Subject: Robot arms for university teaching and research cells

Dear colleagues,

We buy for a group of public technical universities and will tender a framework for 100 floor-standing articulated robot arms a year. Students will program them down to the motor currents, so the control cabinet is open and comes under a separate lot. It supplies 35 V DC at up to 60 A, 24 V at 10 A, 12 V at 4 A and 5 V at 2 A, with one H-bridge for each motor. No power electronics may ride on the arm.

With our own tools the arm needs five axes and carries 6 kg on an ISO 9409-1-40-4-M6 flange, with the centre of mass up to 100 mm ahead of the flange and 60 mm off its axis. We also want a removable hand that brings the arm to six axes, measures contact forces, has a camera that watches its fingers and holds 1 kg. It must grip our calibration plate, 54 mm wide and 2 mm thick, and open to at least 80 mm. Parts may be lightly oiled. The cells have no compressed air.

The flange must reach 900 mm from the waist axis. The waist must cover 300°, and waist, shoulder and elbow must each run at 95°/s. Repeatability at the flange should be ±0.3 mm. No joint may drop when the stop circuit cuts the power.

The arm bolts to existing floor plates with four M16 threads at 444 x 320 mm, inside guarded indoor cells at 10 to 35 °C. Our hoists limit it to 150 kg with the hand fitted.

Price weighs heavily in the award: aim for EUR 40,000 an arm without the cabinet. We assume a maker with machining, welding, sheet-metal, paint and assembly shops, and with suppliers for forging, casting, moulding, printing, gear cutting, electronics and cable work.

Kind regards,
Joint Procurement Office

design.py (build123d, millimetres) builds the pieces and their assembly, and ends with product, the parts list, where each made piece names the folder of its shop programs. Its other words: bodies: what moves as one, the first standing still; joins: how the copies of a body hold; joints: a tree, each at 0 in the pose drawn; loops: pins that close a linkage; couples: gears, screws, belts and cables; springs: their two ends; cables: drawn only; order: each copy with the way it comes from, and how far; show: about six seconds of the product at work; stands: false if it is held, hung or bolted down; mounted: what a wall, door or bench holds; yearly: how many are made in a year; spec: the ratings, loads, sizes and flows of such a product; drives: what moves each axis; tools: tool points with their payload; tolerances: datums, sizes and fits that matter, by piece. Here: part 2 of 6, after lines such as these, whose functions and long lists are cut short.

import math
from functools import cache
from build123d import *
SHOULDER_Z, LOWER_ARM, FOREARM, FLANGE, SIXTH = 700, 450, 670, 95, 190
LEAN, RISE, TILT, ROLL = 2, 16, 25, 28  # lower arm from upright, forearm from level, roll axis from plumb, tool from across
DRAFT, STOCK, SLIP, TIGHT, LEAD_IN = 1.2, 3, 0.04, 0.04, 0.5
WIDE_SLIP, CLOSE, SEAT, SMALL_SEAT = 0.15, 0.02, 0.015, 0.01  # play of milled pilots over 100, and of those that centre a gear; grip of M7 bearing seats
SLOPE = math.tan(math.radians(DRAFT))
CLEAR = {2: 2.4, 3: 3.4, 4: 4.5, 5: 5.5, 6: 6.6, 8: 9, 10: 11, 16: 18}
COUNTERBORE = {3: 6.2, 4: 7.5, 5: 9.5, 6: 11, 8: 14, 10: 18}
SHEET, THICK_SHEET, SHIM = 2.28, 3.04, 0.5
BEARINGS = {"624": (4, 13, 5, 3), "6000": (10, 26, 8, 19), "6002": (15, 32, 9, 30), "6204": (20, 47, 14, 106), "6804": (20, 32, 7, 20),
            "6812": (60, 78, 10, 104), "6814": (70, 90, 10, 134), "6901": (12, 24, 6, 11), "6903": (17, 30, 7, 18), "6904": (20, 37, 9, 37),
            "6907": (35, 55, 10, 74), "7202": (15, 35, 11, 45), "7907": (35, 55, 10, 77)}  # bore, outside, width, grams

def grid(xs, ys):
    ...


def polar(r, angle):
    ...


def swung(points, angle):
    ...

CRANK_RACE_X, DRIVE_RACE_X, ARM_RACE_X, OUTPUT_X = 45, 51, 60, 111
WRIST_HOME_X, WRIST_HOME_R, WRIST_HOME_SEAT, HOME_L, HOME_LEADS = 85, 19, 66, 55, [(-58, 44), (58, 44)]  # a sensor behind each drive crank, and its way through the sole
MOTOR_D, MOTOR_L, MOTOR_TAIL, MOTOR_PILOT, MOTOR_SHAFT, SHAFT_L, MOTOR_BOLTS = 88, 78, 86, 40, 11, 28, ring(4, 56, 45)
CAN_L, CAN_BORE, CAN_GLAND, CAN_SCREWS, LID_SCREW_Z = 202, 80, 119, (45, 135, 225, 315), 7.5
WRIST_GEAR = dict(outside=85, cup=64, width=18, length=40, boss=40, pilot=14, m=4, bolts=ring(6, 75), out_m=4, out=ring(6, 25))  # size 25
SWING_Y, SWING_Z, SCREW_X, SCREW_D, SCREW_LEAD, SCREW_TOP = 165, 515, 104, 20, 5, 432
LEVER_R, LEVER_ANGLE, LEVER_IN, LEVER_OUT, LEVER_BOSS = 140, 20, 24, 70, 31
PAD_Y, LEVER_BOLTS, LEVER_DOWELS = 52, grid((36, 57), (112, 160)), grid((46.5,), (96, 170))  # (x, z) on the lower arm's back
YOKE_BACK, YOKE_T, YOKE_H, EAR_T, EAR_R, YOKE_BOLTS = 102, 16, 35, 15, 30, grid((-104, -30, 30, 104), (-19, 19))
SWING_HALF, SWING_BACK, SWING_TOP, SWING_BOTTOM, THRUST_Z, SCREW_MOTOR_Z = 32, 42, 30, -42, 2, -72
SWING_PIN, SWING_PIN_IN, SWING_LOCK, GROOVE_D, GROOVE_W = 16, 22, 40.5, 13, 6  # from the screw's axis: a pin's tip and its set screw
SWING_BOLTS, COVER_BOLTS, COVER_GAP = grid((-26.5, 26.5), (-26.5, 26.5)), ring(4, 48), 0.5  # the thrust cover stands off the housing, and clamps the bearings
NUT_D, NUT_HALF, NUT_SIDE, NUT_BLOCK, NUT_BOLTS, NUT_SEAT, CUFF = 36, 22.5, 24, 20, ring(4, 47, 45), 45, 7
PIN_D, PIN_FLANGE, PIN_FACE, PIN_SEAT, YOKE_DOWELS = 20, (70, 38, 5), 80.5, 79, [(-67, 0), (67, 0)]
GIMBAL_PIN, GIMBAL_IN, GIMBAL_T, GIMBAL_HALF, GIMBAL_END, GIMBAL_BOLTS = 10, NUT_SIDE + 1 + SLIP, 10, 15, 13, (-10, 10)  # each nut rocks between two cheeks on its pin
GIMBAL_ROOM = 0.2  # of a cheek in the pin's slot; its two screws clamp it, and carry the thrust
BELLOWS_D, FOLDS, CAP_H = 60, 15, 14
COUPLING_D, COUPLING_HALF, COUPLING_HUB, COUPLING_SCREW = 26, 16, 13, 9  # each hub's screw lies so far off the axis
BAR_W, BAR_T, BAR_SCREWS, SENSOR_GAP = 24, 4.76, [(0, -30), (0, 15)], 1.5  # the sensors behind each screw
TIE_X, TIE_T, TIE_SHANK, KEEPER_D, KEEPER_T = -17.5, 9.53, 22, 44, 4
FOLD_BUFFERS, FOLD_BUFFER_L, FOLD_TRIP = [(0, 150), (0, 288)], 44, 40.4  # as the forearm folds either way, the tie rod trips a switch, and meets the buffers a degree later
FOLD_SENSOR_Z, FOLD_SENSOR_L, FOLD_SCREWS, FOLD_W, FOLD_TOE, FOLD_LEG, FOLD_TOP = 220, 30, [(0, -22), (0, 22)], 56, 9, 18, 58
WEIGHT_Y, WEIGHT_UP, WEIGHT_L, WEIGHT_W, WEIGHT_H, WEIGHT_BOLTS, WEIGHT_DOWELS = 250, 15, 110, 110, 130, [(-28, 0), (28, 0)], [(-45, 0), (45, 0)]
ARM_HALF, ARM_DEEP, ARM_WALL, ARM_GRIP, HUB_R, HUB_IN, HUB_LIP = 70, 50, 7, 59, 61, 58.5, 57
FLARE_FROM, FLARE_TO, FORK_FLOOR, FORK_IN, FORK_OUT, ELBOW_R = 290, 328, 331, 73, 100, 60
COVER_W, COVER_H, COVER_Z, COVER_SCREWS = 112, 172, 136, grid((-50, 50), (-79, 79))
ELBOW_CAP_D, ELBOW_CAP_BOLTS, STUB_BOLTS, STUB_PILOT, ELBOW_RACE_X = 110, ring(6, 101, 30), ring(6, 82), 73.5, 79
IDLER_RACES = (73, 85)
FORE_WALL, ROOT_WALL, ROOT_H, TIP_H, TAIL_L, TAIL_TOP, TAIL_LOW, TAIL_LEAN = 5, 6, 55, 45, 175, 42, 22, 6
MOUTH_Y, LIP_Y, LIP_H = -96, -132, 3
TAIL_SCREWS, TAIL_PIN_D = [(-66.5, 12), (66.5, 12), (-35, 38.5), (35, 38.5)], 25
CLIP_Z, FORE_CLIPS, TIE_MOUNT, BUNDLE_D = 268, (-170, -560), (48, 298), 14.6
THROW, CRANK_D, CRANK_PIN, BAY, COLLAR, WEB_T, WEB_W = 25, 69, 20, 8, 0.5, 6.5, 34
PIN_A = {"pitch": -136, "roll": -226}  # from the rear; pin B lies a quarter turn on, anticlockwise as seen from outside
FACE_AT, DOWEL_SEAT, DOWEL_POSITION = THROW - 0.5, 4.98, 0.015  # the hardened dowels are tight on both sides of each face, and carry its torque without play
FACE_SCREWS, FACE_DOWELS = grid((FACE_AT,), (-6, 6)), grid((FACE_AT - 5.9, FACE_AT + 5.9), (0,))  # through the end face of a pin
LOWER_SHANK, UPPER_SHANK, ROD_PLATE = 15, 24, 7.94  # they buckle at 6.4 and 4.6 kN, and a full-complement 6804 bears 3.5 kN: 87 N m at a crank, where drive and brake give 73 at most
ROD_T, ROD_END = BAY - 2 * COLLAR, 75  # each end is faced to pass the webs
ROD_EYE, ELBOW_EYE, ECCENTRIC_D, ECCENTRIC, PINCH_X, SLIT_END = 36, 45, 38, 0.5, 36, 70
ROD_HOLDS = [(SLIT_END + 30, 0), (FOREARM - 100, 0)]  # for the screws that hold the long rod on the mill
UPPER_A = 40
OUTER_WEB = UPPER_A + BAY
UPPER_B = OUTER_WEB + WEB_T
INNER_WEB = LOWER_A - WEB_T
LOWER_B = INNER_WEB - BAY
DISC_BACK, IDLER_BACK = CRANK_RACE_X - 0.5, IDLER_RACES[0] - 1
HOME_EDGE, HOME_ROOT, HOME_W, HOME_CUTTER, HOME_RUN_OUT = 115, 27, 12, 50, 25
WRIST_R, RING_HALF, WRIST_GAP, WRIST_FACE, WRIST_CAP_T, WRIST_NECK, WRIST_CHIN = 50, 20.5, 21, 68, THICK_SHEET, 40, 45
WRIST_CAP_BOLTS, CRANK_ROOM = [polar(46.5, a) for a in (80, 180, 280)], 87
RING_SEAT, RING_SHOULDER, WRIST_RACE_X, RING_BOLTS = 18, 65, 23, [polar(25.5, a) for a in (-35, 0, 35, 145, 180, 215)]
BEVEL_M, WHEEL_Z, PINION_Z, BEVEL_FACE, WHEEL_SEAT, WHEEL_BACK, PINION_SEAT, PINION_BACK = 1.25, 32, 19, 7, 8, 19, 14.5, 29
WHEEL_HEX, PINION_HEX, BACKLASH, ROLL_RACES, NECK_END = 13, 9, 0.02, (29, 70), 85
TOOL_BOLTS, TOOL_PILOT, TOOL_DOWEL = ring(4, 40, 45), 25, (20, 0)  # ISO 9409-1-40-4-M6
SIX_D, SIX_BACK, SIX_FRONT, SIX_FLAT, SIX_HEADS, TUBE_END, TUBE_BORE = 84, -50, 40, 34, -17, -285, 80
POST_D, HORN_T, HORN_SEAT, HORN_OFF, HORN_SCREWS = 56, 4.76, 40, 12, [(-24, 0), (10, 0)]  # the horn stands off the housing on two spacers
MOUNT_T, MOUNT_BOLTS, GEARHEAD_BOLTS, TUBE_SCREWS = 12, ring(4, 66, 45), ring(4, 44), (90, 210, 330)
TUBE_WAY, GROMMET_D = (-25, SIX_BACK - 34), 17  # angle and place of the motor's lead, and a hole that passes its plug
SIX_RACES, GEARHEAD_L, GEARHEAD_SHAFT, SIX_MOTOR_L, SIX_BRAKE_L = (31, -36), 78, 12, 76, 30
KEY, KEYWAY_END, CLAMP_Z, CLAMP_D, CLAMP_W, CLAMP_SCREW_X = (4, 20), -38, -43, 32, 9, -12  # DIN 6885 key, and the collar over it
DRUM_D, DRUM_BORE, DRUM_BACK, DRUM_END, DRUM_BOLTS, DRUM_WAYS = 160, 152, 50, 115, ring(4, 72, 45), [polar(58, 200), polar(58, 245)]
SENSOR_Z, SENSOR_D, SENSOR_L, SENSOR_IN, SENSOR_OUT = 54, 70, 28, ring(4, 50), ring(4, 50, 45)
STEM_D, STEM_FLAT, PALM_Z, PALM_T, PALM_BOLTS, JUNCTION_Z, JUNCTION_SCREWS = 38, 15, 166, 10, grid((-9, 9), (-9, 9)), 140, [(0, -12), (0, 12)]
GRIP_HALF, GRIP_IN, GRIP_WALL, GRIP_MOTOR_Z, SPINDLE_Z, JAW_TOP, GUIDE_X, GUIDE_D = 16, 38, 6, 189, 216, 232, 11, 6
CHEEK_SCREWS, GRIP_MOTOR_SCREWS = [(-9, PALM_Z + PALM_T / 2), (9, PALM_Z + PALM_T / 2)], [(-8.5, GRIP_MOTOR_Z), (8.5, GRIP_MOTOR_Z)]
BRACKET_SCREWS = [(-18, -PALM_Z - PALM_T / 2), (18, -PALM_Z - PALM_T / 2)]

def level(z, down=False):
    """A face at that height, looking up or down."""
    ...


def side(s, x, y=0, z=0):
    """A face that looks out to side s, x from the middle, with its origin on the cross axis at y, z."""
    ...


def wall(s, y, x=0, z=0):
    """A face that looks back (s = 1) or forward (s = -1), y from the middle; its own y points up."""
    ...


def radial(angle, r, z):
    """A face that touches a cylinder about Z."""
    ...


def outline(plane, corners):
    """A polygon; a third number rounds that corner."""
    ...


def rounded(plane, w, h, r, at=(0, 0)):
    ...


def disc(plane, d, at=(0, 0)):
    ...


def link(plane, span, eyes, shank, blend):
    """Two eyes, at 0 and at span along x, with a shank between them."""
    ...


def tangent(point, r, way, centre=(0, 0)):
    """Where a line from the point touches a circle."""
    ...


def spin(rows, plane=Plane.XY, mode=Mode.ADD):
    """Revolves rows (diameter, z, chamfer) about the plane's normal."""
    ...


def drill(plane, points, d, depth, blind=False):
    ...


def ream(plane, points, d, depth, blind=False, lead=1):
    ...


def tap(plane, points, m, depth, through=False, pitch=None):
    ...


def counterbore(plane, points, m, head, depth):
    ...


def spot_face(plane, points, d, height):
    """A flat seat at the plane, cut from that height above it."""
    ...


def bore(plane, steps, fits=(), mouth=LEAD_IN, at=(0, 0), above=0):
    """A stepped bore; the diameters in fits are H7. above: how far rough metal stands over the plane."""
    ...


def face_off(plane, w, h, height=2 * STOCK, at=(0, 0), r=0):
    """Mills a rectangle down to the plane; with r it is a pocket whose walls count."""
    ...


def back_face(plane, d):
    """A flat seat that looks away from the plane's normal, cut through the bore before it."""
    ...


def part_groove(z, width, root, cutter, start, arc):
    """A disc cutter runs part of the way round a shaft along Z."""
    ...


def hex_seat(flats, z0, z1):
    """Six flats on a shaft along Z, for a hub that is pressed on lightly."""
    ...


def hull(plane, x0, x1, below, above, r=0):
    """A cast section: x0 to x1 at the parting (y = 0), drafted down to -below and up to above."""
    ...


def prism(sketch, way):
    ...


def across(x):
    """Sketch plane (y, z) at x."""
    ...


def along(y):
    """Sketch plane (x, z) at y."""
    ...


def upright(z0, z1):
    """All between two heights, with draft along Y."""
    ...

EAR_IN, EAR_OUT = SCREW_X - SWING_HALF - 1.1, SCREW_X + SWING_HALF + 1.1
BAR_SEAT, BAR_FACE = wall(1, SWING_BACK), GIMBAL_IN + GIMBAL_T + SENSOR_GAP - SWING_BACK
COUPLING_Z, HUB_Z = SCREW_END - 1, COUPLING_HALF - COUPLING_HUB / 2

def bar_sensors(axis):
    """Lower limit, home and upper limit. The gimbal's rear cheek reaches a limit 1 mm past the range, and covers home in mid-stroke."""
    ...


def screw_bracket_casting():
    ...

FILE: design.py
@cache
def make_screw_bracket():
    plate = wall(1, YOKE_BACK - SWING_Y + YOKE_T)
    with BuildPart() as part:
        add(screw_bracket_casting())
        face_off(wall(-1, SWING_Y - YOKE_BACK), 330, 2 * YOKE_H + 14)
        for s in (1, -1):
            face_off(plate, EAR_OUT - EAR_IN, 2 * YOKE_H + 36, height=SWING_Y - YOKE_BACK - YOKE_T + EAR_R, at=(s * SCREW_X, 0), r=10)
            face_off(side(s, EAR_OUT + EAR_T, -15), 110, 2 * YOKE_H + 14)
            ream(side(s, EAR_OUT + EAR_T), [(0, 0)], SWING_PIN, EAR_T + EAR_OUT - EAR_IN + EAR_T + 2)
            tap(wall(1, EAR_R, s * SCREW_X), [(-SWING_LOCK, 0), (SWING_LOCK, 0)], 5, EAR_R - SWING_PIN / 2 + 1, through=True)
        counterbore(plate, YOKE_BOLTS, 8, 8, YOKE_T)
        ream(wall(-1, SWING_Y - YOKE_BACK), YOKE_DOWELS, 8.03, 10, blind=True)
    return part.part


SWING_GROOVE = [SWING_LOCK - SWING_PIN_IN + t * GROOVE_W / 2 for t in (-1, 1)]


@cache
def make_swing_pin():
    """A set screw stands in its groove, and the thread is for pulling it"""
    d, end, (near, far) = SWING_PIN + CLOSE, 26, SWING_GROOVE
    with BuildPart() as part:
        spin([(0, 0), (d, 0, 1.5), (d, near), (GROOVE_D, near), (GROOVE_D, far), (d, far), (d, end, 1), (0, end)])
        tap(level(end), [(0, 0)], 6, 9)
    return part.part


def swing_profile():
    return rounded(level(SWING_BOTTOM), 2 * SWING_HALF, SWING_HALF + SWING_BACK, 5, (0, (SWING_BACK - SWING_HALF) / 2))


@cache
def make_swing_housing():
    height = SWING_TOP - SWING_BOTTOM
    with BuildPart() as part:
        extrude(swing_profile(), height)
        tap(BAR_SEAT, BAR_SCREWS, 5, 10)
        bore(level(SWING_TOP), [(35, SWING_TOP - THRUST_Z)], fits=[35])
        bore(level(SWING_BOTTOM, down=True), [(44, 4), (30, THRUST_Z - SWING_BOTTOM)], fits=[44])
        drill(level(SWING_TOP), SWING_BOLTS, CLEAR[5], height)
        tap(level(SWING_TOP), COVER_BOLTS, 4, 11)
        for s in (1, -1):
            bore(side(s, SWING_HALF), [(SWING_PIN + 2, 11.5)], fits=[SWING_PIN + 2])
    return part.part


def sensor_bar(axis):
    foot, top = BAR_SCREWS[0][1] - 10, bar_sensors(axis)[-1][1] + 11
    with BuildPart() as part:
        extrude(rounded(Plane.XY, BAR_W, top - foot, 4, (0, (top + foot) / 2)), BAR_T)
        drill(level(BAR_T), BAR_SCREWS, CLEAR[5], BAR_T)
        tap(level(BAR_T), bar_sensors(axis), 8, BAR_T, through=True, pitch=1)
    return part.part


@cache
def make_shoulder_sensor_bar():
    return sensor_bar("shoulder")


@cache
def make_elbow_sensor_bar():
    return sensor_bar("elbow")


@cache
def make_thrust_cover():
    with BuildPart() as part:
        spin([(28, THRUST_Z + 22), (35 - SLIP, THRUST_Z + 22, LEAD_IN), (35 - SLIP, SWING_TOP + COVER_GAP), (60, SWING_TOP + COVER_GAP, 0.5), (60, SWING_TOP + 8, 1), (NUT_D, SWING_TOP + 8),
              (NUT_D, SWING_TOP + 8 + CUFF, 1), (28, SWING_TOP + 8 + CUFF, 0.5)])
        counterbore(level(SWING_TOP + 8), COVER_BOLTS, 4, 4, 8 - COVER_GAP)
    return part.part


@cache
def make_motor_adapter():
    """It is clocked like its motor; the swing housing stands at 45 degrees to both."""
    with BuildPart() as part:
        spin([(MOTOR_PILOT, SCREW_MOTOR_Z, LEAD_IN), (MOTOR_D, SCREW_MOTOR_Z, 0.5), (MOTOR_D, SWING_BOTTOM, 2), (44 - SLIP, SWING_BOTTOM), (44 - SLIP, SWING_BOTTOM + 3, LEAD_IN),
              (MOTOR_PILOT, SWING_BOTTOM + 3)])
        counterbore(level(SWING_BOTTOM), MOTOR_BOLTS, 5, 18, SWING_BOTTOM - SCREW_MOTOR_Z)
        tap(level(SWING_BOTTOM), swung(SWING_BOLTS, 45), 5, 12)
        drill(side(1, MOTOR_D / 2, COUPLING_SCREW, COUPLING_Z - HUB_Z), [(0, 0)], 6.5, MOTOR_D / 2 - 14)  # in line with the screw of the coupling's lower hub
    return part.part


def nut_profile():
    return rounded(level(-NUT_BLOCK), 2 * NUT_HALF, 2 * NUT_SIDE, 2)


@cache
def make_nut_block():
    """The origin lies on the nut pin's axis. It rocks about Y, so the nut takes no moment from the pin's bending."""
    with BuildPart() as part:
        extrude(nut_profile(), 2 * NUT_BLOCK)
        bore(level(NUT_BLOCK), [(NUT_D, 2 * NUT_BLOCK)], fits=[NUT_D])
        tap(level(NUT_BLOCK), NUT_BOLTS, 5, 12)
        for s in (1, -1):
            bore(wall(s, NUT_SIDE), [(GIMBAL_PIN + 2, 8)], fits=[GIMBAL_PIN + 2])
    return part.part


def gimbal_profile():
    foot = PIN_SEAT - SCREW_X
    return outline(Plane.XY, [(foot, -GIMBAL_HALF, LEAD_IN), (GIMBAL_END, -GIMBAL_HALF, 1), (GIMBAL_END, GIMBAL_HALF, 1), (foot, GIMBAL_HALF, LEAD_IN)])


@cache
def make_gimbal_cheek():
    """Its foot, on -X, stands in the slot of the nut pin"""
    with BuildPart() as part:
        extrude(gimbal_profile(), GIMBAL_T)
        ream(level(GIMBAL_T), [(0, 0)], GIMBAL_PIN, GIMBAL_T)
        drill(side(1, GIMBAL_END, 0, GIMBAL_T / 2), grid(GIMBAL_BOLTS, (0,)), CLEAR[5], GIMBAL_END + SCREW_X - PIN_SEAT)
    return part.part


@cache
def make_bellows_seat():
    with BuildPart() as part:
        spin([(24, NUT_BLOCK + 10, 0.5), (55, NUT_BLOCK + 10), (55, NUT_BLOCK + 13), (BELLOWS_D, NUT_BLOCK + 13, 0.5), (BELLOWS_D, NUT_SEAT, 1), (NUT_D, NUT_SEAT), (NUT_D, NUT_SEAT + CUFF, 1), (24, NUT_SEAT + CUFF, 0.5)])
        counterbore(level(NUT_SEAT), NUT_BOLTS, 5, 5.5, NUT_SEAT - NUT_BLOCK - 10)
    return part.part


@cache
def make_screw_cap():
    foot, seat = SCREW_TOP - CAP_H, BEARINGS["6000"][1] - SEAT
    with BuildPart() as part:
        spin([(0, SCREW_TOP), (46, SCREW_TOP, 3), (46, foot), (NUT_D, foot), (NUT_D, foot - CUFF, 1), (seat, foot - CUFF, LEAD_IN), (seat, foot + 4), (21, foot + 4), (21, foot + 8), (0, foot + 8)])
    return part.part


PIN_BACK, PIN_BOLTS = LEVER_OUT + 0.5, grid((-GIMBAL_IN - GIMBAL_T / 2, GIMBAL_IN + GIMBAL_T / 2), GIMBAL_BOLTS)


def pin_flange():
    return rounded(level(0), *PIN_FLANGE)


def nut_pin(end):
    """Z is the distance from the middle of the arm"""
    with BuildPart() as part:
        spin([(0, end), (PIN_D, end, 1), (PIN_D, LEVER_OUT), (27, LEVER_OUT), (27, PIN_BACK), (78, PIN_BACK), (78, PIN_FACE), (0, PIN_FACE)])
        extrude(pin_flange(), PIN_FACE, mode=Mode.INTERSECT)
        face_off(level(PIN_SEAT), PIN_FLANGE[0] + 30, 2 * GIMBAL_HALF + GIMBAL_ROOM, height=PIN_FACE - PIN_SEAT, r=7)
        tap(level(end, down=True), [(0, 0)], 6, 14)
        tap(level(PIN_SEAT), PIN_BOLTS, 5, PIN_SEAT - PIN_BACK, through=True)
    return part.part


@cache
def make_shoulder_nut_pin():
    return nut_pin(LEVER_IN)


@cache
def make_elbow_nut_pin():
    return nut_pin(-TIE_X - 4.5 - KEEPER_T)


@cache
def make_end_washer():
    with BuildPart() as part:
        extrude(disc(Plane.XY, 29), SHEET)
        drill(level(SHEET), [(0, 0)], CLEAR[6], SHEET)
    return part.part


def lever_seats(x0, x1, y, z):
    """Two 6204 seats with a rib between them."""
    d = BEARINGS["6204"][1] - SEAT
    bore(side(1, x1, y, z), [(d, 14), (41, x1 - x0 - 14)], fits=[d])
    bore(side(-1, -x0, y, z), [(d, 14)], fits=[d])


def lever_profile():
    y, z = polar(LEVER_R, LEVER_ANGLE)
    back, heel = (PAD_Y + 48, 176), (PAD_Y + 14, 88)
    with BuildSketch(across(LEVER_IN)) as sketch:
        Polygon((PAD_Y, 88), heel, tangent(heel, LEVER_BOSS, 1, (y, z)), tangent(back, LEVER_BOSS, -1, (y, z)), back, (PAD_Y, 176), align=None)
        with Locations((y, z)):
            Circle(LEVER_BOSS)
        for corner, r in ((back, 8), (heel, 12)):
            fillet(sketch.vertices().sort_by_distance((*corner, 0))[0], r)
    return sketch.sketch


@cache
def make_shoulder_lever():
    with BuildPart() as part:
        extrude(lever_profile(), LEVER_OUT - LEVER_IN)
        lever_seats(LEVER_IN, LEVER_OUT, *polar(LEVER_R, LEVER_ANGLE))
        counterbore(wall(1, PAD_Y + 90), [(-x, z) for x, z in LEVER_BOLTS], 8, 62, 90)
        ream(wall(-1, -PAD_Y), LEVER_DOWELS, 6.03, 8, blind=True)
    return part.part


@cache
def elbow_crank_casting():
    inner, outer = CRANK_RACE_X - 4, CRANK_RACE_X + 10
    with BuildPart() as part:
        with BuildSketch(across(-80)):
            Circle(52)
            Polygon((88, -14), (88, 14), tangent((88, 14), 52, 1), tangent((88, -14), 52, -1), align=None)
        extrude(amount=160)
        with BuildPart(mode=Mode.INTERSECT):
            for x0, x1 in ((inner, outer + STOCK), (-outer - STOCK, -inner)):
                extrude(hull(along(100), x0, x1, 55, 55), 160)
        plan = [(-outer + 1, 58), (outer - 1, 58), (outer - 1, 90, 5), (-LEVER_IN - 2, 96, 14), (-LEVER_IN - 2, 186, 14), (46, WEIGHT_Y - 22, 8), (46, WEIGHT_Y - 4), (-outer + 1, WEIGHT_Y - 4)]
        extrude(outline(Plane.XY, plan), 15, both=True, taper=3)
        extrude(rounded(Plane.XY, 2 * outer + 2, 28, 5, (0, WEIGHT_Y + STOCK - 14)), 24, both=True, taper=3)
        add(prism(disc(across(-90), 2 * LEVER_BOSS, (LEVER_R, 0)), (90, 0, 0)) & prism(hull(along(200), -LEVER_OUT - STOCK, -LEVER_IN + STOCK, 40, 40), (0, -120, 0)))
    return part.part


@cache
def make_elbow_crank():
    with BuildPart() as part:
        add(elbow_crank_casting())
        for s in (1, -1):
            face_off(side(s, CRANK_RACE_X + 10, 18), 150, 114)
            bore(side(s, CRANK_RACE_X + 10), [(90 - SEAT, 10), (84, 14.5)], fits=[90 - SEAT])
        face_off(side(-1, LEVER_OUT, LEVER_R), 2 * LEVER_BOSS + 6, 2 * LEVER_BOSS + 6)
        spot_face(side(1, -LEVER_IN, LEVER_R), [(0, 0)], 2 * LEVER_BOSS + 2, STOCK + 1)
        lever_seats(-LEVER_OUT, -LEVER_IN, LEVER_R, 0)
        face_off(wall(1, WEIGHT_Y), 126, 56)
        tap(wall(1, WEIGHT_Y), WEIGHT_BOLTS, 10, 18)
        ream(wall(1, WEIGHT_Y), WEIGHT_DOWELS, 8, 12, blind=True)
    return part.part


@cache
def make_counterweight():
    with BuildPart() as part:
        extrude(rounded(wall(1, WEIGHT_Y, z=WEIGHT_UP), WEIGHT_W, WEIGHT_H, 4), WEIGHT_L)
        counterbore(wall(1, WEIGHT_Y + WEIGHT_L), WEIGHT_BOLTS, 10, 45, WEIGHT_L)
        ream(wall(-1, -WEIGHT_Y), WEIGHT_DOWELS, 8.03, 10, blind=True)
    return part.part


@cache
def make_tie_rod():
    with BuildPart() as part:
        extrude(link(Plane.XY, LOWER_ARM, (50, 50), TIE_SHANK, 30), TIE_T)
        for x in (0, LOWER_ARM):
            bore(level(TIE_T), [(37 - SEAT, TIE_T)], fits=[37 - SEAT], at=(x, 0))
    return part.part


@cache
def make_tie_keeper():
    """Its boss bears on the inner ring, and its rim is wider than the tie rod's bore"""
    with BuildPart() as part:
        spin([(PIN_D + SLIP, 0, 0.3), (25, 0), (25, 1), (KEEPER_D, 1, 0.3), (KEEPER_D, KEEPER_T, 0.3), (PIN_D + SLIP, KEEPER_T, 0.3)])
    return part.part


# Lower arm; the origin lies on the shoulder axis
@cache
def lower_arm_outside():
    out = FORK_OUT + STOCK
    with BuildPart() as part:
        loft([hull(level(z), -half, half, ARM_DEEP, ARM_DEEP, 7) for z, half in ((0, ARM_HALF), (FLARE_FROM, ARM_HALF), (FLARE_TO + 3, out), (LOWER_ARM, out))], ruled=True)
        for z, r, half in ((0, HUB_R, ARM_HALF + STOCK), (LOWER_ARM, ELBOW_R, out)):
            add(prism(disc(across(-120), 2 * r, (0, z)), (240, 0, 0)) & prism(hull(level(z - 70), -half, half, 70, 70), (0, 0, 140)))
        extrude(rounded(level(-100), 2 * out + 20, 2 * ARM_GRIP, 1), LOWER_ARM + 200, mode=Mode.INTERSECT)  # flats for the vises
        with BuildPart(mode=Mode.SUBTRACT):
            wide = FORK_IN + 70 * SLOPE
            extrude(outline(level(FLARE_FROM), [(-wide, -70), (wide, -70), (FORK_IN, 0), (wide, 70), (-wide, 70), (-FORK_IN, 0)]), 240)
            extrude(outline(across(-90), [(-70, FORK_FLOOR - 24), (3 - ARM_DEEP, FORK_FLOOR - 1), (0, FORK_FLOOR), (70, FORK_FLOOR - 32), (70, 530), (-70, 530)]), 180, mode=Mode.INTERSECT)
        extrude(rounded(wall(1, ARM_DEEP - 1, 43, 134), 42, 96, 5), PAD_Y - ARM_DEEP + STOCK + 1, taper=5)  # lever pad
    return part.part


@cache
def lower_arm_core():
    half, deep = ARM_HALF - ARM_WALL, ARM_DEEP - ARM_WALL
    rows = ((0, HUB_IN, deep), (74, HUB_IN, deep), (96, half, deep - 8), (180, half, deep - 8), (210, half, deep), (FORK_FLOOR + 50, half, deep))
    with BuildPart() as part:
        loft([hull(level(z), -x, x, deep, back, 3) for z, x, back in rows], ruled=True)
        with BuildPart():
            extrude(disc(across(-70), 2 * HUB_R - 13), 140)
            extrude(outline(across(-70), [(0, -HUB_R - 25), (HUB_R + 30, -HUB_R - 22), (HUB_R + 30, 73), (0, 76)]), 140)
            extrude(hull(level(-100), -HUB_IN, HUB_IN, 100, 100), 200, mode=Mode.INTERSECT)
        for s in (1, -1):  # leaves a boss behind each bearing seat
            spin([(0, HUB_LIP - STOCK), (92, HUB_LIP - STOCK), (97, HUB_IN + 1), (0, HUB_IN + 1)], side(s, 0), Mode.SUBTRACT)
        add(upright(-120, FORK_FLOOR + 45), mode=Mode.INTERSECT)
        extrude(rounded(wall(-1, deep - 4, z=COVER_Z), COVER_W - 26, COVER_H - 32, 10), 36, taper=2)
    return part.part


CLIP_SEAT, FOLD_SEAT = wall(1, ARM_DEEP, 20, CLIP_Z), wall(1, ARM_DEEP, TIE_X)


@cache
def make_lower_arm():
    with BuildPart() as part:
        add(lower_arm_outside())
        add(lower_arm_core(), mode=Mode.SUBTRACT)
        for s in (1, -1):
            face_off(side(s, ARM_HALF), 2 * HUB_R + 6, 2 * HUB_R + 6)
            bore(side(s, ARM_HALF), [(90 - SEAT, ARM_HALF - ARM_RACE_X), (84, ARM_HALF - HUB_LIP + STOCK + 1)], fits=[90 - SEAT])
            back_face(side(s, HUB_LIP), 100)
            face_off(side(s, FORK_OUT, 0, LOWER_ARM - 32), 2 * ELBOW_R + 10, 196)
            bore(side(s, FORK_OUT, 0, LOWER_ARM), [(90 - SEAT, FORK_OUT - FORK_IN)], fits=[90 - SEAT])
            tap(side(s, FORK_OUT, 0, LOWER_ARM), ELBOW_CAP_BOLTS, 4, 10)
        face_off(wall(1, PAD_Y, 43, 134), 52, 106)
        tap(wall(1, PAD_Y), [(-x, z) for x, z in LEVER_BOLTS], 8, PAD_Y - ARM_DEEP + ARM_WALL + 9, through=True)
        ream(wall(1, PAD_Y), [(-x, z) for x, z in LEVER_DOWELS], 6, 8, blind=True)
        tap(FOLD_SEAT, FOLD_BUFFERS, 6, ARM_WALL + 8, through=True)
        tap(FOLD_SEAT, [(x, FOLD_SENSOR_Z + z) for x, z in FOLD_SCREWS], 5, ARM_WALL + 5, through=True)
        tap(CLIP_SEAT, [(0, 0)], 5, ARM_WALL, through=True)
        tap(wall(-1, ARM_DEEP, z=COVER_Z), COVER_SCREWS, 4, ARM_WALL, through=True)
    return part.part


BEND_R = 3
FOLD_EYE = LEVER_R * math.cos(math.radians(FOLD_TRIP)) - TIE_SHANK / 2 - ARM_DEEP


@cache
def make_fold_bracket():
    """Its sensor looks at the side of the tie rod, and is set to the angle in an oversize hole"""
    with BuildPart() as part:
        extrude(outline(along(FOLD_W / 2), [(-FOLD_TOE, 0), (FOLD_LEG + SHEET, 0, BEND_R + SHEET), (FOLD_LEG + SHEET, FOLD_TOP), (FOLD_LEG, FOLD_TOP), (FOLD_LEG, SHEET, BEND_R), (-FOLD_TOE, SHEET)]),
                FOLD_W, dir=(0, -1, 0))
        drill(level(SHEET), FOLD_SCREWS, CLEAR[5], SHEET)
        drill(side(1, FOLD_LEG + SHEET, 0, FOLD_EYE), [(0, 0)], 10, SHEET)
    return part.part


@cache
def make_arm_cover():
    with BuildPart() as part:
        extrude(rounded(Plane.XY, COVER_W, COVER_H, 6), SHEET)
        drill(level(SHEET), COVER_SCREWS, CLEAR[4], SHEET)
    return part.part


@cache
def make_elbow_trunnion():
    pilot, seat, room, (near, far) = STUB_PILOT - SLIP, BEARINGS["7907"][1] - SEAT, CRANK_D + 1, IDLER_RACES
    with BuildPart() as part:
        spin([(room, ARM_HALF - 4), (pilot, ARM_HALF - 4, LEAD_IN), (pilot, ARM_HALF), (89.4, ARM_HALF, 0.3), (89.4, ARM_HALF + 4, 0.3), (74, ARM_HALF + 4), (74, ELBOW_RACE_X), (70, ELBOW_RACE_X),
              (70, ELBOW_RACE_X + 10, 1), (64, ELBOW_RACE_X + 10), (64, far + 10, 0.5), (seat, far + 10, LEAD_IN), (seat, far), (49, far), (49, near + 10), (seat, near + 10), (seat, near - 0.5, LEAD_IN), (room, near - 0.5)])
        drill(level(ARM_HALF + 4), STUB_BOLTS, CLEAR[4], 4)
    return part.part


@cache
def make_elbow_cap():
    with BuildPart() as part:
        spin([(0, FORK_OUT + 3), (ELBOW_CAP_D, FORK_OUT + 3, 1), (ELBOW_CAP_D, FORK_OUT), (90 - SLIP, FORK_OUT), (90 - SLIP, ELBOW_RACE_X + 10 + SHIM, LEAD_IN), (83, ELBOW_RACE_X + 10 + SHIM),
              (83, FORK_OUT + 1), (0, FORK_OUT + 1)])
        drill(level(FORK_OUT + 3), ELBOW_CAP_BOLTS, CLEAR[4], 3)
    return part.part


# Forearm; the origin lies on the elbow axis
TAIL_END = Plane((0, TAIL_L, 0), x_dir=(-1, 0, 0), z_dir=(0, *polar(1, TAIL_LEAN)))
THROAT_Y = -FOREARM + WRIST_R + 10
FORE_ROWS = ((TAIL_L + 2, TAIL_LOW, TAIL_TOP), (35, ROOT_H, ROOT_H), (LIP_Y + LIP_H, ROOT_H, ROOT_H), (LIP_Y, ROOT_H - LIP_H, ROOT_H),
             (THROAT_Y + 14, TIP_H, TIP_H), (-FOREARM, TIP_H, TIP_H))  # y, below, above


def fore_side(y, z=12):
    """The forearm's drafted right side."""
    return Plane((ARM_HALF - z * SLOPE, y, z), x_dir=(0, 1, 0), z_dir=(1, 0, SLOPE))


@cache
def forearm_outside():
    with BuildPart() as part:
        loft([hull(along(y), -ARM_HALF, ARM_HALF, below, above, 7) for y, below, above in FORE_ROWS], ruled=True)
        back = 60 * math.tan(math.radians(TAIL_LEAN))
        extrude(outline(across(-90), [(TAIL_L - back, 60), (TAIL_L, 0), (TAIL_L - back, -60), (TAIL_L + 20, -60), (TAIL_L + 20, 60)]), 180, mode=Mode.SUBTRACT)
        for y, r, half in ((-FOREARM, WRIST_R, WRIST_FACE + STOCK), (0, 47, ARM_HALF + STOCK), (LEVER_R, 19, ARM_HALF + STOCK)):
            add(prism(disc(across(-90), 2 * r, (y, 0)), (180, 0, 0)) & prism(hull(along(y + 60), -half, half, 60, 60), (0, -120, 0)))
        with BuildPart(mode=Mode.SUBTRACT):
            gap, throat = WRIST_GAP - STOCK - 1, THROAT_Y - STOCK - 2
            wide = gap + 60 * SLOPE
            extrude(outline(along(throat + 5), [(-wide, -60), (wide, -60), (gap, 0), (wide, 60), (-wide, 60), (-gap, 0)]), 120)
            extrude(outline(across(-30), [(throat + 3, -60), (throat, 0), (throat + 3, 60), (throat - 120, 60), (throat - 120, -60)]), 60, mode=Mode.INTERSECT)
    return part.part


@cache
def forearm_core():
    half, inner = ARM_HALF - ROOT_WALL, WRIST_RACE_X + 8
    rows = ((TAIL_L + 35, TAIL_LOW, TAIL_TOP - 2), (TAIL_L - 16, TAIL_LOW + 4, TAIL_TOP - 1), (TAIL_L - 40, TAIL_LOW + 10, TAIL_TOP + 3), FORE_ROWS[1], (MOUTH_Y, ROOT_H, ROOT_H), *FORE_ROWS[3:])
    with BuildPart() as part:
        halves = [half if y >= MOUTH_Y else ARM_HALF - FORE_WALL for y, below, above in rows]
        loft([hull(along(y), -x, x, below - FORE_WALL - 0.5, above - FORE_WALL - 0.5, 3) for x, (y, below, above) in zip(halves, rows)], ruled=True)
        extrude(rounded(level(-60), 2 * inner, 140, 8, (0, THROAT_Y + 8 - 70)), 120, mode=Mode.SUBTRACT)
        with BuildPart():
            extrude(hull(along(TAIL_L + 35), -half, half, ROOT_H + 25, 10), TAIL_L + 35 - MOUTH_Y)
        for s in (1, -1):
            spin([(0, WRIST_RACE_X + 12), (72, WRIST_RACE_X + 12), (72, ARM_HALF + 28), (0, ARM_HALF + 31)], side(s, 0, -FOREARM))
        extrude(hull(across(-120), -FOREARM - 60, TAIL_L + 32, 100, 100), 240, mode=Mode.INTERSECT)
    return part.part


@cache
def make_forearm():
    with BuildPart() as part:
        add(forearm_outside())
        add(forearm_core(), mode=Mode.SUBTRACT)
        for s in (1, -1):
            face_off(side(s, ARM_HALF), 104, 104)
            bore(side(s, ARM_HALF), [(STUB_PILOT, ROOT_WALL + 1)], fits=[STUB_PILOT])
            tap(side(s, ARM_HALF), STUB_BOLTS, 4, ROOT_WALL + 1, through=True)
            face_off(side(s, ARM_HALF, LEVER_R), 48, 48)
            ream(side(s, ARM_HALF, LEVER_R), [(0, 0)], TAIL_PIN_D, ROOT_WALL + 1)
            wrist = side(s, WRIST_FACE, -FOREARM)
            spot_face(wrist, [(0, 0)], 2 * WRIST_R + 2, STOCK + 1)
            bore(wrist, [(CRANK_ROOM, WRIST_FACE - UPPER_A + 3), (78 - SEAT, WRIST_FACE - WRIST_RACE_X), (72, WRIST_FACE - WRIST_GAP + STOCK + 1)], fits=[78 - SEAT])
            tap(wrist, WRIST_CAP_BOLTS, 3, 8)
        face_off(level(-WRIST_R - 1), 2 * WRIST_GAP, 130, height=2 * WRIST_R + 2, at=(0, THROAT_Y - 65), r=10)
        tap(TAIL_END, TAIL_SCREWS, 3, 8)
        for y in FORE_CLIPS:
            tap(fore_side(y), [(0, 0)], 5, ROOT_WALL, through=True)
    return part.part


@cache
def make_tail_cover():
    with BuildPart() as part:
        extrude(outline(Plane.XY, [(-71, 6, 2), (71, 6, 2), (71, TAIL_TOP + 1, 7), (-71, TAIL_TOP + 1, 7)]), SHEET)
        drill(level(SHEET), TAIL_SCREWS, CLEAR[3], SHEET)
    return part.part


@cache
def make_tail_pin():
    """Z is X of the forearm."""
    grip = TAIL_PIN_D + 1.5 * TIGHT
    with BuildPart() as part:
        spin([(0, -ARM_HALF + 8), (PIN_D, -ARM_HALF + 8, 1), (PIN_D, TIE_X + 4.5 + KEEPER_T), (24.5, TIE_X + 4.5 + KEEPER_T, 0.3), (24.5, ARM_HALF - 9), (grip, ARM_HALF - 7), (grip, ARM_HALF), (30, ARM_HALF),
              (30, ARM_HALF + 1.5, 0.5), (0, ARM_HALF + 1.5)])
        tap(level(-ARM_HALF + 8, down=True), [(0, 0)], 6, 14)
    return part.part


@cache
def make_tail_sleeve():
    """Z is -X of the forearm."""
    d, end = TAIL_PIN_D - SLIP, -TIE_X + 4.5 + KEEPER_T
    with BuildPart() as part:
        spin([(PIN_D + SLIP, end, 0.3), (d, end, LEAD_IN), (d, ARM_HALF), (30, ARM_HALF), (30, ARM_HALF + 1.5, 0.5), (12, ARM_HALF + 1.5), (12, ARM_HALF - 3),
              (CLEAR[6], ARM_HALF - 3), (CLEAR[6], ARM_HALF - 7), (PIN_D + SLIP, ARM_HALF - 7)])
    return part.part


@cache
def make_wrist_cap():
    with BuildPart() as part:
        extrude(disc(Plane.XY, 2 * WRIST_R), WRIST_CAP_T)
        drill(level(WRIST_CAP_T), WRIST_CAP_BOLTS, CLEAR[3], WRIST_CAP_T)
    return part.part


# Wrist linkage; Z is the distance from the middle of the arm. A crank's pin A lies on +X, and its pin B on +Y
# The cranks are bolted up from one-piece webs. At each face two hardened dowels, tight in both parts, set the phase and carry the torque: 180 N m would shear them.
PIN_A_AT, PIN_B_AT = (THROW, 0), (0, THROW)


def push_rod(length, shank, holds=()):
    """The eye at the origin is slit, and a pinch screw clamps it on an eccentric."""
    with BuildPart() as part:
        extrude(link(Plane.XY, length, (ELBOW_EYE, ROD_EYE), shank, 20), ROD_PLATE)
        if holds:
            drill(level(ROD_PLATE), holds, CLEAR[8], ROD_PLATE)
        for x in (ROD_END / 4, length - ROD_END / 4):
            face_off(level(ROD_T), 1.5 * ROD_END, 60, height=ROD_PLATE - ROD_T, at=(x, 0), r=10)
        bore(level(ROD_T), [(ECCENTRIC_D, ROD_T)], fits=[ECCENTRIC_D], mouth=0.3)
        bore(level(ROD_T), [(32 - SMALL_SEAT, ROD_T)], fits=[32 - SMALL_SEAT], mouth=0.3, at=(length, 0))
        face_off(level(0), SLIT_END - 16, 3, height=ROD_T, at=(SLIT_END / 2 + 8, 0), r=1.45)
        drill(wall(-1, shank / 2, PINCH_X, ROD_T / 2), [(0, 0)], CLEAR[3], shank / 2 - 1)
        tap(wall(1, shank / 2, PINCH_X, ROD_T / 2), [(0, 0)], 3, shank / 2 - 1.5, through=True)
    return part.part


@cache
def make_lower_rod():
    return push_rod(LOWER_ARM, LOWER_SHANK)


@cache
def make_upper_rod():
    return push_rod(FOREARM, UPPER_SHANK, ROD_HOLDS)


@cache
def make_eccentric():
    """A pin spanner turns it, until the rod is as long as the bores of its own arm lie apart."""
    d, width = ECCENTRIC_D - CLOSE, ROD_T
    with BuildPart() as part:
        spin([(0, 0), (d, 0, 0.3), (d, width, 0.3), (0, width)])
        bore(level(width), [(32 - SMALL_SEAT, width)], fits=[32 - SMALL_SEAT], mouth=0.3, at=(ECCENTRIC, 0))
        drill(level(width), [((ECCENTRIC - 16 - ECCENTRIC_D / 2) / 2, 0)], 1.5, 4, blind=True)
    return part.part


def web_profile(z):
    with BuildSketch(level(z)) as sketch, Locations((THROW / 2, THROW / 2)):
        SlotCenterToCenter(THROW * math.sqrt(2), WEB_W, rotation=-45)
    return sketch.sketch

def crank_web(z, inner, outer):
    """A web from z outward, with a pin on each side of it."""
    extrude(web_profile(z), WEB_T)
    for plane in (Plane((*inner, z), z_dir=(0, 0, -1)), Plane((*outer, z + WEB_T))):
        spin([(0, 0), (CRANK_PIN + 3, 0), (CRANK_PIN + 3, COLLAR), (CRANK_PIN, COLLAR), (CRANK_PIN, BAY, 0.3), (0, BAY)], plane)


@cache
def make_lower_web():
    with BuildPart() as part:
        crank_web(INNER_WEB, PIN_B_AT, PIN_A_AT)
        tap(level(UPPER_A), FACE_SCREWS, 5, BAY + WEB_T, through=True)
        ream(level(UPPER_A), FACE_DOWELS, DOWEL_SEAT, BAY + WEB_T)
        tap(level(LOWER_B, down=True), [(0, -THROW)], 5, 9)
    return part.part


def upper_web():
    crank_web(OUTER_WEB, PIN_A_AT, PIN_B_AT)
    counterbore(level(UPPER_B), FACE_SCREWS, 5, 5.5, BAY + WEB_T)
    ream(level(UPPER_B), FACE_DOWELS, DOWEL_SEAT, BAY + WEB_T)


@cache
def make_idler_web():
    with BuildPart() as part:
        upper_web()
        tap(level(UPPER_B + BAY), swung(FACE_SCREWS, 90), 6, BAY + WEB_T, through=True)
        ream(level(UPPER_B + BAY), swung(FACE_DOWELS, 90), DOWEL_SEAT, BAY + WEB_T)
    return part.part


@cache
def make_wrist_web():
    with BuildPart() as part:
        upper_web()
        tap(level(UPPER_B + BAY), [PIN_B_AT], 5, 9)
    return part.part


@cache
def make_drive_crank():
    """It is bolted to its web first; then the threads in its end draw it through the trunnion's bearings."""
    pilot = WRIST_GEAR["pilot"] - CLOSE
    with BuildPart() as part:
        spin([(0, UPPER_A), (CRANK_D, UPPER_A, 0.5), (CRANK_D, DISC_BACK, 0.5), (48, DISC_BACK), (48, DRIVE_RACE_X - 0.5), (40, DRIVE_RACE_X - 0.5), (40, DRIVE_RACE_X), (35, DRIVE_RACE_X),
              (35, OUTPUT_X, 1), (pilot, OUTPUT_X), (pilot, OUTPUT_X + 3, LEAD_IN), (0, OUTPUT_X + 3)])
        drill(level(UPPER_A, down=True), FACE_SCREWS, CLEAR[5], DISC_BACK - UPPER_A)
        spot_face(level(DISC_BACK), FACE_SCREWS, COUNTERBORE[5], DRIVE_RACE_X - DISC_BACK)
        ream(level(UPPER_A, down=True), FACE_DOWELS, DOWEL_SEAT, DISC_BACK - UPPER_A, blind=True)
        tap(level(OUTPUT_X), WRIST_GEAR["out"], 4, 10)
        part_groove(WRIST_HOME_X, HOME_W, HOME_ROOT, HOME_CUTTER, HOME_EDGE + HOME_RUN_OUT, 180 - 2 * HOME_RUN_OUT)
    return part.part


@cache
def make_idler_crank():
    """Pin B of its web lies on +X. The end screw clamps both inner rings on a shim, which sets their preload."""
    face, (near, far) = UPPER_B + BAY, IDLER_RACES
    end = far + 10 - 0.3
    with BuildPart() as part:
        spin([(0, face), (CRANK_D, face, 0.5), (CRANK_D, IDLER_BACK, 0.5), (39, IDLER_BACK), (39, near), (35, near), (35, end, 1), (0, end)])
        drill(level(face, down=True), FACE_SCREWS, CLEAR[6], IDLER_BACK - 6 - face)
        spot_face(level(IDLER_BACK - 6), FACE_SCREWS, 10.5, 6)
        ream(level(face, down=True), FACE_DOWELS, DOWEL_SEAT, 4.5, blind=True)
        tap(level(end), [(0, 0)], 6, 14)
    return part.part


@cache
def make_idler_washer():
    with BuildPart() as part:
        spin([(CLEAR[6], 0), (40, 0, 0.3), (40, 5, 1), (COUNTERBORE[6], 5), (COUNTERBORE[6], 2), (CLEAR[6], 2)])
    return part.part


@cache
def make_pitch_crank():
    race, pin = WRIST_RACE_X + 10 + SHIM, -PIN_A["pitch"] - TILT
    with BuildPart() as part:
        spin([(21, RING_SEAT), (60, RING_SEAT, LEAD_IN), (60, race), (CRANK_D, race, 0.3), (CRANK_D, UPPER_A, 0.5), (24 - SEAT, UPPER_A, 0.3), (24 - SEAT, WHEEL_BACK), (21, WHEEL_BACK)])
        counterbore(level(UPPER_A), RING_BOLTS, 4, UPPER_A - RING_SEAT - 17, UPPER_A - RING_SEAT)
        tap(level(UPPER_A), swung(FACE_SCREWS, pin), 5, 7)
        ream(level(UPPER_A), swung(FACE_DOWELS, pin), DOWEL_SEAT, 4, blind=True, lead=0.5)
    return part.part


@cache
def make_wrist_trunnion():
    race = WRIST_RACE_X + 10
    with BuildPart() as part:
        spin([(27, RING_SEAT), (60, RING_SEAT, LEAD_IN), (60, race), (RING_SHOULDER, race), (RING_SHOULDER, race + 1.5, 0.3), (32 - SEAT, race + 1.5, LEAD_IN), (32 - SEAT, race - 9), (27, race - 9)])
        counterbore(level(race + 1.5), RING_BOLTS, 4, 4.5, race + 1.5 - RING_SEAT)
    return part.part


WHEEL_FLATS = (1 - WHEEL_BACK, 0.5 - WHEEL_SEAT)


@cache
def make_roll_crank():
    race, end, back, (far, near) = WRIST_RACE_X + 10, -WHEEL_BACK - 6, UPPER_A - 5, WHEEL_FLATS
    with BuildPart() as part:
        spin([(0, end), (12, end, LEAD_IN), (12, far), (14.8, far, LEAD_IN), (14.8, near), (15, near + 1), (15, race), (20, race), (20, back), (CRANK_D, back, 0.5), (CRANK_D, UPPER_A, 0.5), (0, UPPER_A)])
        hex_seat(WHEEL_HEX, far, near)
        tap(level(UPPER_A), FACE_SCREWS, 5, UPPER_A - back, through=True)
        ream(level(UPPER_A), FACE_DOWELS, DOWEL_SEAT, UPPER_A - back)
        tap(level(end, down=True), [(0, 0)], 5, 9)
    return part.part


# Wrist; the origin is its centre, and the flange looks along -Z
def wrist_profile():
    with BuildSketch(across(-RING_HALF)) as sketch:
        Circle(WRIST_R)
        Rectangle(WRIST_NECK + 4, NECK_END + 1, align=(Align.CENTER, Align.MAX))
        fillet(sketch.vertices().filter_by_position(Axis.Y, -WRIST_R, -WRIST_R / 2), 10)
    return sketch.sketch


@cache
def make_wrist_housing():
    seat, (upper, lower) = BEARINGS["6002"][1] - SEAT, ROLL_RACES
    with BuildPart() as part:
        extrude(wrist_profile(), 2 * RING_HALF)
        split(bisect_by=level(-WRIST_CHIN))
        extrude(disc(level(-NECK_END), WRIST_NECK), NECK_END - WRIST_CHIN)
        bore(level(WRIST_R), [(seat, WRIST_R + upper + 9)], fits=[seat], mouth=0)
        bore(level(-NECK_END, down=True), [(seat, NECK_END - lower), (27, NECK_END - upper - 9)], fits=[seat])
        for s, room in ((1, 24), (-1, 43)):
            bore(side(s, RING_HALF), [(60 + SLIP, RING_HALF - RING_SEAT), (room, RING_HALF - 4)], fits=[60 + SLIP])
            tap(side(s, RING_SEAT), RING_BOLTS, 4, 11)
    return part.part


@cache
def make_roll_shaft():
    lower, top = ROLL_RACES[1] + 9, -PINION_SEAT - 0.3
    with BuildPart() as part:
        spin([(0, top), (10.2, top, 1), (10.2, -PINION_BACK), (15, -PINION_BACK, 0.5), (15, -lower), (20, -lower, 0.5), (20, -NECK_END - 1), (50, -NECK_END - 1, 0.5),
              (50, -FLANGE, 0.5), (TOOL_PILOT, -FLANGE, LEAD_IN), (TOOL_PILOT, -FLANGE + 4), (0, -FLANGE + 4)])
        hex_seat(PINION_HEX, -PINION_BACK, top)
        tap(level(top), [(0, 0)], 4, 8)
        tap(level(-FLANGE, down=True), TOOL_BOLTS, 6, FLANGE - NECK_END - 1, through=True)
        ream(level(-FLANGE, down=True), [TOOL_DOWEL], 6, FLANGE - NECK_END - 1)
    return part.part


# Sixth axis
POST_TOP, TUBE_SEATS = SIXTH - FLANGE, grid(TUBE_SCREWS, (SIX_BACK - MOUNT_T / 2, TUBE_END + LID_SCREW_Z))


@cache
def make_wrist_post():
    """Z runs from the sixth axis toward the wrist."""
    pilot = TOOL_PILOT - SLIP
    with BuildPart() as part:
        spin([(16, SIX_FLAT - 3), (20 - SLIP, SIX_FLAT - 3, LEAD_IN), (20 - SLIP, SIX_FLAT), (POST_D, SIX_FLAT, 0.5), (POST_D, POST_TOP, 1), (pilot, POST_TOP), (pilot, POST_TOP + 3, LEAD_IN), (16, POST_TOP + 3)])
        drill(level(POST_TOP), TOOL_BOLTS, CLEAR[6], POST_TOP - SIX_FLAT)
        for end in (level(POST_TOP), level(SIX_FLAT, down=True)):
            ream(end, [TOOL_DOWEL], 6.03, 8, blind=True)
    return part.part


@cache
def make_cable_horn():
    """X runs back along the tube, Y toward the wrist. At every roll its tip clears the forearm further round than the motor tube does."""
    with BuildPart() as part:
        with BuildSketch():
            with BuildLine():
                Polyline((14, 7), (22, 7), (22, -9), (-32, -9), (-24, 33))
                RadiusArc((-24, 33), (21, 100), 130)
                RadiusArc((21, 100), (45, 106), 26)
                Line((45, 106), (42, 99))
                RadiusArc((42, 99), (-9, 33), -92)
                RadiusArc((-9, 33), (14, 7), -23)
            make_face()
        extrude(amount=HORN_T)
        drill(level(HORN_T), HORN_SCREWS, CLEAR[5], HORN_T)
    return part.part


@cache
def make_sixth_housing():
    front, rear = SIX_RACES
    with BuildPart() as part:
        spin([(34, SIX_BACK, LEAD_IN), (SIX_D, SIX_BACK, 0.5), (SIX_D, SIX_FRONT, 0.5), (37 - SEAT, SIX_FRONT, LEAD_IN), (37 - SEAT, front), (32, front), (32, front - 1),
              (18.5, front - 1), (18.5, rear + 8), (26, rear + 8), (26, rear + 7), (30 - SEAT, rear + 7), (30 - SEAT, rear, LEAD_IN), (34, rear)])
        face_off(side(1, SIX_FLAT), SIX_D, POST_D + 2, height=SIX_D / 2 - SIX_FLAT, r=10)
        bore(side(1, SIX_FLAT), [(20, 4)], fits=[20])
        ream(side(1, SIX_FLAT), [(0, -TOOL_DOWEL[0])], 6, 8, blind=True)
        drill(wall(1, SIX_D / 2, CLAMP_SCREW_X, CLAMP_Z), [(0, 0)], 5, SIX_D / 2 - 8)  # key to the collar's screw
        horn = wall(-1, HORN_SEAT)
        spot_face(horn, [(y, -x) for x, y in HORN_SCREWS], 11, SIX_D / 2 - HORN_SEAT)
        tap(horn, [(y, -x) for x, y in HORN_SCREWS], 5, 10)
        counterbore(side(-1, SIX_D / 2), TOOL_BOLTS, 6, SIX_D / 2 + SIX_HEADS, SIX_D / 2 + SIX_FLAT)
        tap(level(SIX_BACK, down=True), MOUNT_BOLTS, 4, 11)
        tap(level(SIX_FRONT), DRUM_BOLTS, 4, 8)
    return part.part


@cache
def make_sixth_shaft():
    (front, rear), end = SIX_RACES, KEYWAY_END - KEY[1]
    with BuildPart() as part:
        spin([(GEARHEAD_SHAFT, end, 0.3), (17, end, LEAD_IN), (17, rear - 1.1), (16.2, rear - 1.1), (16.2, rear), (17, rear), (17, front), (20, front, 0.5), (20, SIX_FRONT), (25, SIX_FRONT),
              (25, SENSOR_Z - 8), (60, SENSOR_Z - 8, 0.5), (60, SENSOR_Z, 0.5), (20 - SLIP, SENSOR_Z), (20 - SLIP, SENSOR_Z + 3, LEAD_IN), (0, SENSOR_Z + 3), (0, rear + 8.5), (GEARHEAD_SHAFT, rear + 5)])
        tap(level(SENSOR_Z), SENSOR_IN, 5, 8, through=True)
        face_off(side(-1, 5.3, 0, KEYWAY_END - 12), KEY[0] + 0.02, 24, height=3.3, r=KEY[0] / 2 - 0.05)  # the keyway is also the slit that the collar draws shut
    return part.part


@cache
def make_gearhead_mount():
    back, d = SIX_BACK - MOUNT_T, TUBE_BORE - 0.1
    with BuildPart() as part:
        spin([(28, back, LEAD_IN), (d, back, 1), (d, SIX_BACK, 0.3), (34 - SLIP, SIX_BACK), (34 - SLIP, SIX_BACK + 2, 0.3), (28, SIX_BACK + 2)])
        counterbore(level(SIX_BACK), GEARHEAD_BOLTS, 4, 5, MOUNT_T)
        drill(level(back, down=True), MOUNT_BOLTS, CLEAR[4], MOUNT_T)
        for angle in TUBE_SCREWS:
            tap(radial(angle, d / 2, SIX_BACK - MOUNT_T / 2), [(0, 0)], 3, 6)
    return part.part


@cache
def make_motor_tube():
    with BuildPart() as part:
        spin([(TUBE_BORE, SIX_BACK, 0.3), (SIX_D, SIX_BACK, 0.3), (SIX_D, TUBE_END + 3, 0.3), (TUBE_BORE, TUBE_END + 3, 0.3), (TUBE_BORE, TUBE_END + 15), (TUBE_BORE - 1, TUBE_END + 16),
              (TUBE_BORE - 1, SIX_BACK - MOUNT_T - 3), (TUBE_BORE, SIX_BACK - MOUNT_T - 2)])
        for angle, z in TUBE_SEATS:
            drill(radial(angle, SIX_D / 2, z), [(0, 0)], CLEAR[3], 3)
        drill(radial(TUBE_WAY[0], SIX_D / 2, TUBE_WAY[1]), [(0, 0)], GROMMET_D, 4)
    return part.part


@cache
def make_tube_lid():
    d = TUBE_BORE - 0.1
    with BuildPart() as part:
        spin([(0, TUBE_END), (SIX_D, TUBE_END, 1.5), (SIX_D, TUBE_END + 3), (d, TUBE_END + 3), (d, TUBE_END + 13, LEAD_IN), (d - 9, TUBE_END + 13), (d - 9, TUBE_END + 3), (0, TUBE_END + 3)])
        for angle in TUBE_SCREWS:
            tap(radial(angle, d / 2, TUBE_END + LID_SCREW_Z), [(0, 0)], 3, 5, through=True)
    return part.part


@cache
def make_drum_back():
    d = DRUM_BORE - 0.2
    with BuildPart() as part:
        spin([(40, SIX_FRONT, 0.5), (DRUM_D, SIX_FRONT, 1), (DRUM_D, DRUM_BACK), (d, DRUM_BACK), (d, DRUM_BACK + 10, 1), (d - 8, DRUM_BACK + 10), (d - 8, SIX_FRONT + 5), (40, SIX_FRONT + 5)])
        drill(level(SIX_FRONT + 5), DRUM_BOLTS, CLEAR[4], 5)
        drill(level(SIX_FRONT + 5), DRUM_WAYS, 20, 5)
    return part.part


@cache
def make_drum():
    with BuildPart() as part:
        spin([(DRUM_BORE, DRUM_BACK, 0.5), (DRUM_D, DRUM_BACK), (DRUM_D, DRUM_END - 13), (DRUM_D + 3, DRUM_END - 11), (DRUM_D + 3, DRUM_END - 6), (DRUM_D, DRUM_END - 4),
              (DRUM_D, DRUM_END, 1), (DRUM_BORE, DRUM_END, 1)])
    return part.part


# Gripper
JUNCTION_SEAT = wall(-1, STEM_FLAT, z=JUNCTION_Z)


@cache
def make_gripper_stem():
    foot = SENSOR_Z + SENSOR_L
    with BuildPart() as part:
        spin([(14, foot - 3), (20 - SLIP, foot - 3, LEAD_IN), (20 - SLIP, foot), (64, foot, 0.5), (64, foot + 8, 0.5), (STEM_D, foot + 8), (STEM_D, PALM_Z, 0.5), (14, PALM_Z)])
        drill(level(foot + 8), SENSOR_OUT, CLEAR[5], 8)
        tap(level(PALM_Z), PALM_BOLTS, 4, 10)
        face_off(JUNCTION_SEAT, 60, 36, height=STEM_D / 2 - STEM_FLAT, r=7)
        tap(JUNCTION_SEAT, JUNCTION_SCREWS, 3, 9, through=True)
    return part.part


@cache
def make_gripper_palm():
    with BuildPart() as part:
        with Locations((0, 0, PALM_Z + PALM_T / 2)):
            Box(2 * GRIP_HALF, 2 * GRIP_IN, PALM_T)
        counterbore(level(PALM_Z + PALM_T), PALM_BOLTS, 4, 4.5, PALM_T)
        for s in (1, -1):
            tap(wall(s, GRIP_IN), CHEEK_SCREWS, 3, 9)
        tap(side(-1, GRIP_HALF), BRACKET_SCREWS, 3, 7)
    return part.part


def cheek_profile():
    return rounded(Plane.XY, 2 * GRIP_HALF, JAW_TOP - 1 - PALM_Z, 3, (0, (JAW_TOP - 1 + PALM_Z) / 2))
